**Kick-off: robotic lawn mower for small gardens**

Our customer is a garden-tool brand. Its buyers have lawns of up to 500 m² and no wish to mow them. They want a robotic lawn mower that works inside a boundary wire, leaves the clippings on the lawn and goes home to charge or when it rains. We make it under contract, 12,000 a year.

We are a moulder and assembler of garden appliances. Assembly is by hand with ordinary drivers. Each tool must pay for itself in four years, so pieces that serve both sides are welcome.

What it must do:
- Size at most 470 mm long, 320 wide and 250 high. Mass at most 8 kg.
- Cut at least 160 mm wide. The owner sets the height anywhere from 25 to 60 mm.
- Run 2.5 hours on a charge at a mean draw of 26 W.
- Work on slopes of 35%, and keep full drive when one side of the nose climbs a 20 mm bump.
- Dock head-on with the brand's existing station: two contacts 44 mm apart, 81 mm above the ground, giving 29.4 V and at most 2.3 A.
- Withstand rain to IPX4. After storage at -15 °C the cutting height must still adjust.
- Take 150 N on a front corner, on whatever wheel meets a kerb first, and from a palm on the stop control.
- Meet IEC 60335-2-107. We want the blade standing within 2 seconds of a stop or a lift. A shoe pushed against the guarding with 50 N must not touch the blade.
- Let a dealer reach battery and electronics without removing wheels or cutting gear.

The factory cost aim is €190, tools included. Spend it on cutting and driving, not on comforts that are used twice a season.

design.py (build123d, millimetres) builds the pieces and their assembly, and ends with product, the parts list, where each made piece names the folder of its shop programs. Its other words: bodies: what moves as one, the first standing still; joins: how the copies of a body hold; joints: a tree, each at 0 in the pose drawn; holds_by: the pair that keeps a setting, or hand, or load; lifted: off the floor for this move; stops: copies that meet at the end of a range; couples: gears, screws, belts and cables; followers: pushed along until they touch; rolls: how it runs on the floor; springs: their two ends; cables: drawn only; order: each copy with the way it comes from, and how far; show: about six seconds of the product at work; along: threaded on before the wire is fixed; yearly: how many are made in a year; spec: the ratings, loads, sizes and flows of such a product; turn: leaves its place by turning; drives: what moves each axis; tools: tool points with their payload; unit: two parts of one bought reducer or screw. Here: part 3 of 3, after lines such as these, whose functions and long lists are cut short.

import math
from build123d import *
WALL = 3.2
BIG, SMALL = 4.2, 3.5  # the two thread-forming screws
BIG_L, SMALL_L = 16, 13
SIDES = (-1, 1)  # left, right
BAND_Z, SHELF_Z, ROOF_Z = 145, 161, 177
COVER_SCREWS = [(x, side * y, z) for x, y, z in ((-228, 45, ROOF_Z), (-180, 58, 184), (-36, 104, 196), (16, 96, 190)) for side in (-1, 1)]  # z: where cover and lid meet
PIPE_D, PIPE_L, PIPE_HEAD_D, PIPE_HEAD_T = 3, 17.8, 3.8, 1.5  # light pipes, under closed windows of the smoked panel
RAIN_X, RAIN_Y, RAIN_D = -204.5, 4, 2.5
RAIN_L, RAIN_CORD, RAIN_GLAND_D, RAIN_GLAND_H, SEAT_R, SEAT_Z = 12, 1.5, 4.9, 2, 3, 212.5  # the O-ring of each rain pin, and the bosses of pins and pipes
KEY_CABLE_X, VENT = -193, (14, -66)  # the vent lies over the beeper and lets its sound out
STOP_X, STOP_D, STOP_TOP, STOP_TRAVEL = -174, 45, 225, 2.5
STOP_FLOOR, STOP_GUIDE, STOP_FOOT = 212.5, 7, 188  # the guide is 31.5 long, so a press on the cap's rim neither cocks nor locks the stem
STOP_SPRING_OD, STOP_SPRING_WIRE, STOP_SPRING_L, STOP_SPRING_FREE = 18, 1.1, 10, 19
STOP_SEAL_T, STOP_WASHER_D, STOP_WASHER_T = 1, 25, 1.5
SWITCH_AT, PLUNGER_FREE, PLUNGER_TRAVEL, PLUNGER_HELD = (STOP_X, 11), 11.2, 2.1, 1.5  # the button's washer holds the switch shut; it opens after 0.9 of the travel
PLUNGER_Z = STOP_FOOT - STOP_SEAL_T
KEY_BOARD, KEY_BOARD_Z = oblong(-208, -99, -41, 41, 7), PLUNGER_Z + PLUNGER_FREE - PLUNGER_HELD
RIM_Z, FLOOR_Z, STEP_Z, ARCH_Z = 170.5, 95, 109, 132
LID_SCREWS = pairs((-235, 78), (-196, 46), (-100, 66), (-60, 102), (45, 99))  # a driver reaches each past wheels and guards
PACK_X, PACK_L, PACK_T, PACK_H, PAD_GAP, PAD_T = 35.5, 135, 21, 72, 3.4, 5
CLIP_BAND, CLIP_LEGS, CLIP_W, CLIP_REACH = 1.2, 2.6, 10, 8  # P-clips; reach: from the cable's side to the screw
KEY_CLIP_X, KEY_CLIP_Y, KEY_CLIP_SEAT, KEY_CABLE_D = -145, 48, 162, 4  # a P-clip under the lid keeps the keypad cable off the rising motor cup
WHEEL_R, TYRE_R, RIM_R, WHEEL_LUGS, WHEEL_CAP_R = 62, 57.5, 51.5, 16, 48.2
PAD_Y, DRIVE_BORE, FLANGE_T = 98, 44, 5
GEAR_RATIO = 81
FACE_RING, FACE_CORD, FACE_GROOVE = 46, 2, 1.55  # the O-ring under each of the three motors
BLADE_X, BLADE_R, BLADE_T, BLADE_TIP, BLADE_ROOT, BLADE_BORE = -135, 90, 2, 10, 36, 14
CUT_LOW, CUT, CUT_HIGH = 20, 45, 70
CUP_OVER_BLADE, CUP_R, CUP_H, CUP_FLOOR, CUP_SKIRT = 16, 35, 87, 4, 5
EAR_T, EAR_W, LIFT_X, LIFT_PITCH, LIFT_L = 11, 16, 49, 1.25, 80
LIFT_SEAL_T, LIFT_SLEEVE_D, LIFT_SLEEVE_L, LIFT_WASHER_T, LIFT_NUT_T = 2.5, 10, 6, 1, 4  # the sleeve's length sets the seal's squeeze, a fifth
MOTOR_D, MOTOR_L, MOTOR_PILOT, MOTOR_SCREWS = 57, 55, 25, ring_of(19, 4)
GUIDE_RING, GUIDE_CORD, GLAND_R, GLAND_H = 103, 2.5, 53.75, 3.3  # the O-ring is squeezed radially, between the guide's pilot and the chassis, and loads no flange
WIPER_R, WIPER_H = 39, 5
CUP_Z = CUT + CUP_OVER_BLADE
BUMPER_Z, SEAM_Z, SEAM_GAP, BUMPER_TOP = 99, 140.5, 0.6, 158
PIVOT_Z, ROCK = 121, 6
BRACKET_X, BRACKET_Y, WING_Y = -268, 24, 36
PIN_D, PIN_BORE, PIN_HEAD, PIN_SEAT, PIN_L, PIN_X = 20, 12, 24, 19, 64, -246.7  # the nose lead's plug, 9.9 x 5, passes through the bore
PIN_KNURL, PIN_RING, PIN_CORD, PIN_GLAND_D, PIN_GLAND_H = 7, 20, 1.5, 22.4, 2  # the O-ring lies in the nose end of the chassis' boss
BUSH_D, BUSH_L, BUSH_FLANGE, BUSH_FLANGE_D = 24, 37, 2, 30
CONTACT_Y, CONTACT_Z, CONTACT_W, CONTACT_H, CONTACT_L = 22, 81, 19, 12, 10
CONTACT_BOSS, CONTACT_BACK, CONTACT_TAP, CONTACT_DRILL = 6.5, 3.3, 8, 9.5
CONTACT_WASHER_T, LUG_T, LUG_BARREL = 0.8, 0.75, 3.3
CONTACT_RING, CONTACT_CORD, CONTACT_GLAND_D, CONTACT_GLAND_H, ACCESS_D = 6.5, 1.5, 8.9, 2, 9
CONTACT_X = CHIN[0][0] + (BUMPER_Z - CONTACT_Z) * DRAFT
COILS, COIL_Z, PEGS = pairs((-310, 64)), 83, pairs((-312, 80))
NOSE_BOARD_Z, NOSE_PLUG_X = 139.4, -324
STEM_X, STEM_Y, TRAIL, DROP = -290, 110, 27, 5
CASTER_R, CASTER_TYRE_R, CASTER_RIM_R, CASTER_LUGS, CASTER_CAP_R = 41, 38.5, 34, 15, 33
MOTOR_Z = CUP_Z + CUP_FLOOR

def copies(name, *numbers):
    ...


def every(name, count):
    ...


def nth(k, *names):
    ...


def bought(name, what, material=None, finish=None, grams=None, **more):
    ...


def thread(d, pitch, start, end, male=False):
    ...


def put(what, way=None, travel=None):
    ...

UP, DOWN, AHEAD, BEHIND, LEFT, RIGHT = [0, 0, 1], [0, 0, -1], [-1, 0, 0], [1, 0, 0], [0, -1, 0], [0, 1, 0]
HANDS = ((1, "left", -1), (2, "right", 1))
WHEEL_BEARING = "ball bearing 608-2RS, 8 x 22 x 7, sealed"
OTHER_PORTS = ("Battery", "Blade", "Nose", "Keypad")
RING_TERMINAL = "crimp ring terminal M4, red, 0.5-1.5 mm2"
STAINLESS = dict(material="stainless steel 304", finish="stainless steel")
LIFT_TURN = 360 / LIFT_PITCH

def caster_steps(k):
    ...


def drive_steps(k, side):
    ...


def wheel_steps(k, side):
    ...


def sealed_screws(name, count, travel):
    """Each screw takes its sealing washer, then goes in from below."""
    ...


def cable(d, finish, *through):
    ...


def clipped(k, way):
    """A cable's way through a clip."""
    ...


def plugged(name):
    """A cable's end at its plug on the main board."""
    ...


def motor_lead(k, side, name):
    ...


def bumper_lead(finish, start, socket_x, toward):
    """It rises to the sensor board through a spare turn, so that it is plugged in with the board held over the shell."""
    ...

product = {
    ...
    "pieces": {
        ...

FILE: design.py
        **bought("Wire coil", "ferrite pickup coil 10 x 18, 100 mH, with leads", "ferrite and copper", "copper", 6),
        **bought("Lift magnet", "ring magnet 15 x 8 x 3, magnetised along, neodymium", "neodymium", "nickel", 2.8),
        **bought("Stem bush", "flanged plain bush 8 x 10 x 7.5, flange 15, plastic", "filled pa6 with solid lubricant", "dark grey plastic", 0.45),
        **bought("Bearing inner ring", WHEEL_BEARING, "steel", "steel", 3.5), **bought("Bearing outer ring", WHEEL_BEARING, "steel", "steel", 8.5),
        **bought("Bearing spacer", "spacer sleeve 8.2 x 12 x 8", "stainless steel 304", "stainless steel", 3.8),
        **bought("Vent", "adhesive breather membrane 16 mm", "polyester and membrane", "white plastic", 0.1),
        **bought("Wiper", f"wiper ring {2 * CUP_R} x {2 * WIPER_R} x {WIPER_H}", "rubber NBR", "black rubber", 4),
        **bought("Drive O-ring", f"ORING {FACE_RING}x{FACE_CORD}"), **bought("Motor O-ring", f"ORING {FACE_RING}x{FACE_CORD}"),
        **bought("Guide O-ring", f"ORING {GUIDE_RING}x{GUIDE_CORD}"), **bought("Pivot O-ring", f"ORING {PIN_RING}x{PIN_CORD}"),
        **bought("Rain O-ring", f"ORING {RAIN_D}x{RAIN_CORD}"), **bought("Contact O-ring", f"ORING {CONTACT_RING}x{CONTACT_CORD}"),
        **bought("Access plug", f"rubber blanking plug for a {ACCESS_D} mm hole in a wall of {WALL} mm", "rubber EPDM", "black rubber", 0.35),
        **bought("Lead clip", "nylon P-clip 5 mm, 10 wide, M4, black", "pa6", "black plastic", 0.6, flexible=True),
        **bought("Nose clip", "nylon P-clip 4 mm, 10 wide, M4, black", "pa6", "black plastic", 0.5, flexible=True),
        **bought("Contact lug", RING_TERMINAL, "copper, tinned", "tin", 0.56), **bought("Lug sleeve", RING_TERMINAL, "pvc", "red plastic", 0.08),
        **bought("Rain contact", "spring-loaded contact pin for boards, 12 mm free, 2 mm stroke, pressed by 1.3", "brass", "gold", 0.25),
        **bought("Contact washer", "ISO7089 M4", **STAINLESS), **bought("Contact screw", "ISO7380 M4x8", **STAINLESS), **bought("Pivot shim", "shim ring 20 x 28 x 1, DIN 988", grams=2.4, **STAINLESS),
        **bought("Stop seal", "sealing washer 4.2 x 14 x 1", "rubber EPDM", "black rubber", 0.16),
        **bought("Stop washer", f"penny washer M4, {STOP_WASHER_D} x {STOP_WASHER_T}", grams=5.6, **STAINLESS), **bought("Wheel washer", "large washer ISO7093 M5, 15 x 1", grams=1.2, **STAINLESS),
        **bought("Pivot clip", "shaft circlip DIN 471 20 x 1.2, groove 19 x 1.3", "stainless spring steel 301", "stainless steel", 1.3), **bought("Hub washer", "large washer ISO7093 M4, 12 x 1", grams=0.8, **STAINLESS),
        **bought("Height washer", "shim ring 8 x 14 x 1, DIN 988", grams=0.8, **STAINLESS), **bought("Height sleeve", f"spacer sleeve 8.2 x {LIFT_SLEEVE_D} x {LIFT_SLEEVE_L}", grams=1.2, **STAINLESS),
        **bought("Height screw", f"socket cap screw M8 x {LIFT_L}, threaded to the head", grams=31, threads=[thread(8, LIFT_PITCH, (0, 0, 0), (0, 0, -LIFT_L), True)], **STAINLESS),
        **bought("Height seal", "sealing washer 10 x 13.5 x 2.5", "rubber EPDM", "black rubber", 0.2), **bought("Cable seal", "slit cable seal for a 4 mm lead in a 12 mm bore", "rubber EPDM", "black rubber", 1),
        # Bonded seals: the steel ring takes the screw's force, the rubber lip inside it seals
        **bought("Lid seal", "bonded seal M4, 8.6 x 1, with a nitrile lip", grams=0.25, **STAINLESS), **bought("Cover seal", "bonded seal M3.5, 7.2 x 1, with a nitrile lip", grams=0.17, **STAINLESS),
        **bought("Light pipe", f"press-in light pipe {PIPE_D} x {PIPE_L}, with crush ribs", "PC", "clear", 0.17),
        **bought("Height nut", "ISO4035 M8", **STAINLESS), **bought("Hub screw", "ISO7380 M4x12", **STAINLESS), **bought("Wheel screw", "ISO7380 M5x12", **STAINLESS),
        **bought("Motor screw", "ISO7380 M4x12", **STAINLESS), **bought("Blade screw", "ISO7380 M4x8", **STAINLESS),
        **{f"{name} screw": {"bought": f"TAPPING {BIG}x{BIG_L}", **STAINLESS} for name in ("Lid", "Drive", "Guide", "Stop")},
        **{f"{name} screw": {"bought": f"TAPPING {SMALL}x{SMALL_L}", **STAINLESS} for name in ("Cover", "Guard", "Pod", "Strap", "Board", "Bumper", "Clip")},
    },
    "bodies": {
        "frame": ["Chassis-1"],
        **{f"{hand} wheel": nth(k, "Gearbox output", "Rear hub", "Rear tyre", "Rear cap", "Wheel washer", "Wheel screw") for k, hand, _ in HANDS},
        **{f"{hand} rotor": nth(k, "Wheel motor rotor") for k, hand, _ in HANDS},
        "height screw": nth(1, "Height screw", "Height sleeve", "Height washer") + every("Height nut", 3),
        "cutter": nth(1, "Motor cup", "Blade shield", "Motor O-ring", "Blade motor stator") + every("Blade motor bearing", 2) + every("Motor screw", 4),
        "blade": nth(1, "Blade motor rotor", "Blade hub", "Hub washer", "Hub screw", "Star blade") + every("Blade screw", 4),
        "front axle": nth(1, "Bumper shell", "Bumper cap", "Bumper gasket", "Pivot bush", "Sensor board") + every("Bumper screw", 4) + every("Stem bush", 4)
        + [copy for k in (1, 2) for copy in nth(k, "Charging contact", "Contact O-ring", "Contact washer", "Contact lug", "Lug sleeve", "Contact screw", "Access plug", "Wire coil")],
        **{f"{hand} caster": nth(k, "Caster arm", "Caster stem", "Lift magnet", "Caster axle", "Bearing spacer") + copies("Bearing inner ring", 2 * k - 1, 2 * k) for k, hand, _ in HANDS},
        **{f"{hand} front wheel": nth(k, "Front hub", "Front tyre", "Front cap") + copies("Bearing outer ring", 2 * k - 1, 2 * k) for k, hand, _ in HANDS},
        "stop button": nth(1, "Stop cap", "Stop seal", "Stop washer", "Stop screw"),
        "stop plunger": ["Stop plunger-1"],
    },

    "joins": [
        ["Keypad panel-1", "Pod-1", "glue"], ["Vent-1", "Lid-1", "glue"], ["Pod gasket-1", "Lid-1", "glue"], ["Battery pad-1", "Battery strap-1", "glue"], ["Stop switch-1", "Keypad board-1", "solder"],
        ["Pivot pin-1", "Chassis-1", "press"], ["Pivot bush-1", "Bumper shell-1", "press"], ["Wiper-1", "Cutter guide-1", "press"], ["Cable seal-1", "Pivot pin-1", "press"],
        ["Pivot clip-1", "Pivot pin-1", "snap"], ["Body gasket-1", "Lid-1", "glue"], ["Bumper gasket-1", "Bumper cap-1", "glue"],
        *[[c, "Main board-1", "solder"] for c in every("Socket", 2) + [f"{name} socket-1" for name in OTHER_PORTS]],
        *[[c, "Keypad board-1", "solder"] for c in every("Key electrode", 4) + every("Rain contact", 2)],
        *[[c, "Pod-1", "press"] for c in every("Rain pin", 2) + every("Light pipe", 3)], *[[c, "Bumper shell-1", "glue"] for c in every("Wire coil", 2)],
        *[[c, "Bumper shell-1", "press"] for c in every("Stem bush", 4) + every("Access plug", 2)],
        *[[f"Bearing outer ring-{k}", f"Front hub-{(k + 1) // 2}", "press"] for k in range(1, 5)],
        *[[*nth(k, f"{end} {part}", f"{end} hub"), how] for k in (1, 2) for end in ("Front", "Rear") for part, how in (("tyre", "overmould"), ("cap", "snap"))],
        *[[*nth(k, "Lift magnet", "Caster stem"), "glue"] for k in (1, 2)],
        *[[*nth(k, screw, nut), "glue"] for k in (1, 2) for screw, nut in (("Wheel screw", "Gearbox output"), ("Caster stem", "Caster arm"), ("Caster axle", "Caster arm"), ("Contact screw", "Charging contact"))],
        *[[c, "Blade hub-1", "glue"] for c in every("Blade screw", 4)], ["Hub screw-1", "Blade motor rotor-1", "glue"], *[[c, "Blade motor stator-1", "glue"] for c in every("Motor screw", 4)],
        *[[c, "Height screw-1", "glue"] for c in every("Height nut", 3)],
    ],
    "joints": [
        *[{"name": f"{hand} {what}", "type": "hinge", "on": "frame", "moves": f"{hand} {what}", "at": [0, side * y, WHEEL_R], "axis": LEFT}
          for _, hand, side in HANDS for what, y in (("wheel", PAD_Y), ("rotor", 30))],
        {"name": "height screw", "type": "hinge", "on": "frame", "moves": "height screw", "at": [BLADE_X + LIFT_X, 0, FLOOR_Z], "axis": DOWN,
         "range": [(CUT_LOW - CUT) * LIFT_TURN, (CUT_HIGH - CUT) * LIFT_TURN], "holds_by": ["Height seal-1", "Height screw-1"]},
        {"name": "cutting height", "type": "slide", "on": "frame", "moves": "cutter", "at": [BLADE_X, 0, FLOOR_Z], "axis": UP, "range": [CUT_LOW - CUT, CUT_HIGH - CUT]},
        {"name": "blade", "type": "hinge", "on": "cutter", "moves": "blade", "at": [BLADE_X, 0, MOTOR_Z], "axis": DOWN},  # clockwise from above, so drag tightens the hub screw
        # No hand lifts the front axle or the casters: the ground rocks the axle, and the casters drop when the mower is picked up. They swivel without end
        {"name": "front axle", "type": "hinge", "on": "frame", "moves": "front axle", "at": [BRACKET_X - BUSH_L / 2, 0, PIVOT_Z], "axis": BEHIND, "range": [-ROCK, ROCK], "holds_by": "load", "lifted": True},
        *[{"name": f"{hand} caster", "type": "turn-slide", "on": "front axle", "moves": f"{hand} caster", "at": [STEM_X, side * STEM_Y, BUMPER_Z + 15], "axis": UP,
           "range": {"slide": [-DROP, 0], "turn": [-180, 180]}, "holds_by": "load", "lifted": True} for _, hand, side in HANDS],
        *[{"name": f"{hand} front wheel", "type": "hinge", "on": f"{hand} caster", "moves": f"{hand} front wheel", "at": [STEM_X + TRAIL, side * STEM_Y, CASTER_R], "axis": LEFT}
          for _, hand, side in HANDS],
        {"name": "stop button", "type": "slide", "on": "frame", "moves": "stop button", "at": [STOP_X, 0, STOP_FLOOR], "axis": DOWN, "range": [0, STOP_TRAVEL]},
        {"name": "stop plunger", "type": "slide", "on": "frame", "moves": "stop plunger", "at": [*SWITCH_AT, PLUNGER_Z], "axis": DOWN, "range": [round(PLUNGER_HELD - PLUNGER_TRAVEL, 1), PLUNGER_HELD]},
    ],
    "stops": [
        {"joint": "cutting height", "at": CUT_LOW - CUT, "between": ["Motor cup-1", "Height nut-1"]},
        {"joint": "cutting height", "at": CUT_HIGH - CUT, "between": ["Motor cup-1", "Height nut-2"]},
        *[{"joint": "front axle", "at": side * ROCK, "between": ["Bumper shell-1", "Chassis-1"]} for side in SIDES],
        *[{"joint": f"{hand} caster.slide", "at": 0, "between": [f"Caster arm-{k}", f"Stem bush-{2 * k - 1}"]} for k, hand, _ in HANDS],
        *[{"joint": f"{hand} caster.slide", "at": -DROP, "between": [f"Lift magnet-{k}", f"Stem bush-{2 * k}"]} for k, hand, _ in HANDS],
        {"joint": "stop button", "at": 0, "between": ["Stop seal-1", "Pod-1"]},
        {"joint": "stop button", "at": STOP_TRAVEL, "between": ["Stop cap-1", "Pod-1"]},
    ],
    "couples": [
        *[{"follows": f"{hand} rotor", "drive": f"{hand} wheel", "ratio": GEAR_RATIO, "between": nth(k, "Wheel motor rotor", "Gearbox output"), "unit": True} for k, hand, _ in HANDS],
        {"follows": "cutting height", "drive": "height screw", "ratio": 1 / LIFT_TURN, "between": ["Motor cup-1", "Height screw-1"]},
    ],
    "followers": [{"joint": "stop plunger", "between": ["Stop plunger-1", "Stop washer-1"], "toward": 1}],
    "springs": [{"copy": "Stop spring-1", "from": ["frame", [STOP_X, 0, STOP_FLOOR]], "to": ["stop button", [STOP_X, 0, STOP_FLOOR + STOP_SPRING_L]]}],
    "drives": [
        *[{"joint": f"{hand} wheel", "by": nth(k, "Wheel motor stator", "Wheel motor rotor"), "rated": 2, "peak": 4.5, "speed": 296} for k, hand, _ in HANDS],
        {"joint": "blade", "by": ["Blade motor stator-1", "Blade motor rotor-1"], "rated": 0.18, "peak": 0.27, "speed": 21600},
    ],
    "tools": [{"on": "Star blade-1", "at": [BLADE_X, 0, CUT], "payload_kg": 0}],
    "rolls": {"along": AHEAD, "wheels": [[f"{hand} {wheel}", f"{tyre}-{k}"] for wheel, tyre in (("wheel", "Rear tyre"), ("front wheel", "Front tyre")) for k, hand, _ in HANDS]},
    # Rails: VBAT 25.9 V, 1 A mowing, 9.4 A for a moment, from the pack through two contacts a pole and the 10 A fuse; 3.3 V, 0.1 A, from a step-down converter, for processor, radio,
    #   tilt sensor and keypad; CONTROL 15 V, 0.12 A, from a second converter, for the three motor controllers, whose 6.25 V references feed the motors' Hall sensors;
    #   SENSE 3.3 V, 15 mA, from CONTROL, for the sensor board and the safety lines; CHARGER 29.4 V, 2.3 A, from the nose contacts through the sensor board, the nose cable and a diode
    #   to the charge switch. The ON/OFF key takes CONTROL and SENSE away: no bridge can then conduct, and the pack gives about 0.1 mA.
    # Wheel motors (1 A, 2.2 A peak) and blade motor (3.3 A, 5 A peak): a MOSFET bridge each on the main board (40 V, 30 A transistors), with a shunt that limits the peak;
    #   an 8-core lead carries three phases, three Hall lines, 6.25 V and ground.
    # Wire coils and lift switches: sensor board, nose cable through the hollow pivot pin. Touch keys, lamps and rain pins: keypad board, keypad cable.
    # Stop button: its switch opens the STOP line of the keypad cable. Gates then open all three bridges at once and short the windings 2 ms later, without the processor;
    #   either lift switch, the tilt sensor or a broken lead does the same to the blade, which stands within a second. There are no mechanical brakes and no fans.
    "cables": [
        *[motor_lead(k, side, f"{hand} motor") for k, hand, side in HANDS],
        cable(5, "red rubber", ("frame", [PACK_X - PACK_T / 2, -38, 132], AHEAD), ("frame", [-62, -41, 124], AHEAD), ("frame", [-79, -40, 139], UP), plugged("battery")),
        cable(5, "black rubber", ("cutter", [BLADE_X, -8, MOTOR_Z + MOTOR_L], UP), ("cutter", [BLADE_X, -38, CUP_Z + CUP_H - 6], LEFT), ("frame", [-118, -54, 152], [1, 0, 0.2]),
              ("frame", [-96, -38, 160], [0.5, 1, 0]), plugged("blade motor")),
        cable(4, "grey rubber", ("front axle", [NOSE_PLUG_X, 0, NOSE_BOARD_Z - 8], DOWN), ("front axle", [NOSE_PLUG_X + 13, 0, PIVOT_Z - 2.5], BEHIND), ("frame", [PIN_X + 4, 0, PIVOT_Z], BEHIND),
              ("frame", [-196, 22, 123], [1, 0.9, 0]), *clipped(3, BEHIND), ("frame", [-108, 40, 143], [1, -0.4, 0.4]), plugged("nose")),
        # Behind its clip the keypad cable hangs in a loop, so that it is plugged in with the lid raised
        cable(KEY_CABLE_D, "grey rubber", ("frame", [KEY_CABLE_X, 0, KEY_BOARD_Z - 5], DOWN), ("frame", [KEY_CABLE_X, 0, ROOF_Z - 5], DOWN), ("frame", [-181, 22, 154], [0.6, 1, 0]),
              *[("frame", [KEY_CLIP_X + end * CLIP_W / 2, KEY_CLIP_Y, KEY_CLIP_SEAT - CLIP_BAND - KEY_CABLE_D / 2], BEHIND) for end in SIDES],
              ("frame", [-123, 53, 140], [0.2, 0, -1]), ("frame", [-99, 51, 118], BEHIND), ("frame", [-77, 44, 137], [0.1, -0.1, 1]), plugged("keypad")),
        *[bumper_lead(finish, [CONTACT_X + CONTACT_BACK + CONTACT_WASHER_T + LUG_BARREL / 2, side * CONTACT_Y, CONTACT_Z + 11], -319, -side)
          for side, finish in ((-1, "red rubber"), (1, "black rubber"))],
        *[bumper_lead("white rubber", [x, y, COIL_Z + WALL + 18], x + 4, side) for side, (x, y) in zip(SIDES, COILS)],
    ],
    "order": [
        put("Chassis-1"), {"put": ["Pivot pin-1"], "path": [[PIN_L + 4, 0, 0], [0, 0, 80]]}, put("Pivot O-ring-1", AHEAD, 60),
        *[step for k, _, side in HANDS for step in drive_steps(k, side)],
        {"group": "height screw", "steps": [put("Height screw-1"), put("Height sleeve-1", UP, 85), put("Height seal-1", UP, 85)]},
        {"group": "cutter", "steps": [
            put("Cutter guide-1"), put("Wiper-1", DOWN, 20), put("Guide O-ring-1", UP, 70), put("@height screw", DOWN, 90), put("Height washer-1", UP, 80), put("Height nut-1", UP, 80),
            put("Motor cup-1", UP, 120), put("Height nut-2", UP, 15), put("Height nut-3", UP, 15), put("Motor O-ring-1", UP, 120),
            put(nth(1, "Blade motor stator", "Blade motor rotor") + every("Blade motor bearing", 2), UP, 120), put("Blade shield-1", DOWN, 30),
            put(every("Motor screw", 4), DOWN, 30), put("Blade hub-1", DOWN, 30), put("Hub washer-1", DOWN, 10), put("Hub screw-1", DOWN, 20)]},
        put("@cutter", DOWN, 100), put(every("Guide screw", 4), DOWN, 30),
        *caster_steps(1), *caster_steps(2),
        *[{"group": f"contact {k}", "steps": [put(f"Charging contact-{k}"), put(f"Contact O-ring-{k}", BEHIND, 10)]} for k in (1, 2)],
        {"group": "front axle", "steps": [
            put("Bumper shell-1"), put("Pivot bush-1", BEHIND, 45), put(copies("Stem bush", 1, 3), DOWN, 20), put(copies("Stem bush", 2, 4), UP, 30),
            put("@contact 1", AHEAD, 30), put("@contact 2", AHEAD, 30),
            put(every("Contact washer", 2), UP, 70), *[put(nth(k, "Contact lug", "Lug sleeve"), UP, 70) for k in (1, 2)], put(every("Contact screw", 2), BEHIND, 30),
            put(every("Access plug", 2), BEHIND, 15), put(every("Wire coil", 2), UP, 70), put("@stem 1", UP, 70), put("@stem 2", UP, 70), put("@caster 1", DOWN, 30), put("@caster 2", DOWN, 30)]},
        put("@front axle", AHEAD, 60), *[{"put": [c], "path": [[-10, 0, 0], [0, 0, 40]]} for c in nth(1, "Pivot shim", "Pivot clip")],
        # The finished nose lead is pushed through the pin and, like the leads of contacts and coils, plugged into the sensor board outside the shell; its slack is drawn back, then the slit seal goes round it
        put("Sensor board-1", UP, 20), {"put": ["Cable seal-1"], "path": [[15, 0, 0], [0, 0, 80]]},
        {"group": "bumper cap", "steps": [put("Bumper cap-1"), put("Bumper gasket-1", DOWN, 10)]}, put("@bumper cap", UP, 10), put(every("Bumper screw", 4), DOWN, 50),
        put(every("Lead clip", 2) + ["Nose clip-1"], UP, 70), put(every("Clip screw", 3), UP, 70),
        put("Battery pack-1", UP, 110), {"group": "strap", "steps": [put("Battery strap-1"), put("Battery pad-1", DOWN, 10)]}, put("@strap", UP, 40), put(every("Strap screw", 2), UP, 40),
        {"group": "main board", "steps": [put("Main board-1"), put(every("Socket", 2) + every("Plug", 2), UP, 15), *[put(nth(1, f"{name} socket", f"{name} plug"), UP, 15) for name in OTHER_PORTS]]},
        put("@main board", UP, 40), put(every("Board screw", 4), UP, 40),
        {"group": "keypad board", "steps": [put("Keypad board-1"), put(every("Key electrode", 4) + every("Rain contact", 2), UP, 10), put(nth(1, "Stop switch", "Stop plunger"), DOWN, 10)]},
        {"group": "pod", "steps": [put("Pod-1"), put(every("Light pipe", 3), UP, 30), put(every("Rain O-ring", 2), UP, 10), put("Keypad panel-1", UP, 10), put(every("Rain pin", 2), UP, 20),
                                   put("Stop spring-1", UP, 20), put("Stop cap-1", UP, 40), put("@keypad board", DOWN, 45),
                                   put("Stop seal-1", DOWN, 15), put("Stop washer-1", DOWN, 15), put("Stop screw-1", DOWN, 30)]},
        {"group": "lid", "steps": [put("Lid-1"), put("Body gasket-1", DOWN, 35), put("Vent-1", UP, 30), put("Pod gasket-1", UP, 30), put("@pod", UP, 45), put(every("Pod screw", 4), DOWN, 60),
                                   put("Top cover-1", UP, 60), *sealed_screws("Cover", len(COVER_SCREWS), 65), put("Nose clip-2", DOWN, 30), put("Clip screw-4", DOWN, 30)]},
        put("Left guard-1", DOWN, 20), put("Right guard-1", DOWN, 20), put(every("Guard screw", 6), DOWN, 30),
        *[step for k, _, side in HANDS for step in wheel_steps(k, side)],
        put("@lid", UP, 40), *sealed_screws("Lid", len(LID_SCREWS), 165),
        put("Star blade-1", DOWN, 20), put(every("Blade screw", 4), DOWN, 20),
    ],
    "show": [
        {"move": {"height screw": (CUT_HIGH - CUT) * LIFT_TURN}, "seconds": 0.8},
        {"move": {"height screw": -10 * LIFT_TURN}, "seconds": 0.8},
        {"move": {"roll": 350, "blade": 2880}, "seconds": 2, "steady": True},
        {"move": {"left caster.turn": 180, "right caster.turn": -180, "roll": 200, "blade": 4320}, "seconds": 1.2},
        {"move": {"left caster.turn": 0, "right caster.turn": 0, "roll": 400, "blade": 5760}, "seconds": 1.2},
        {"move": {"stop button": STOP_TRAVEL}, "seconds": 0.3},
        {"move": {"stop button": 0}, "seconds": 0.3},
    ],
    "spec": {"size": [420, 290, 225], "grams": 7100, "volts": 25.9, "watts": 26, "ip": 44, "run_hours": 2.5,
             "loads": [{"on": "Bumper shell-1", "newtons": 150, "way": BEHIND, "at": [-312, -110, PIVOT_Z]},  # a knock on a corner at full speed
                       {"on": "Caster axle-1", "newtons": 150, "way": BEHIND, "at": [STEM_X + TRAIL, -STEM_Y, CASTER_R]},  # a caster runs against a kerb
                       {"on": "Stop cap-1", "newtons": 150, "way": DOWN, "at": [STOP_X, 0, STOP_TOP]},  # a slap with the palm
                       {"joint": "left wheel", "newton_metres": 4.5}]},  # stalled
}
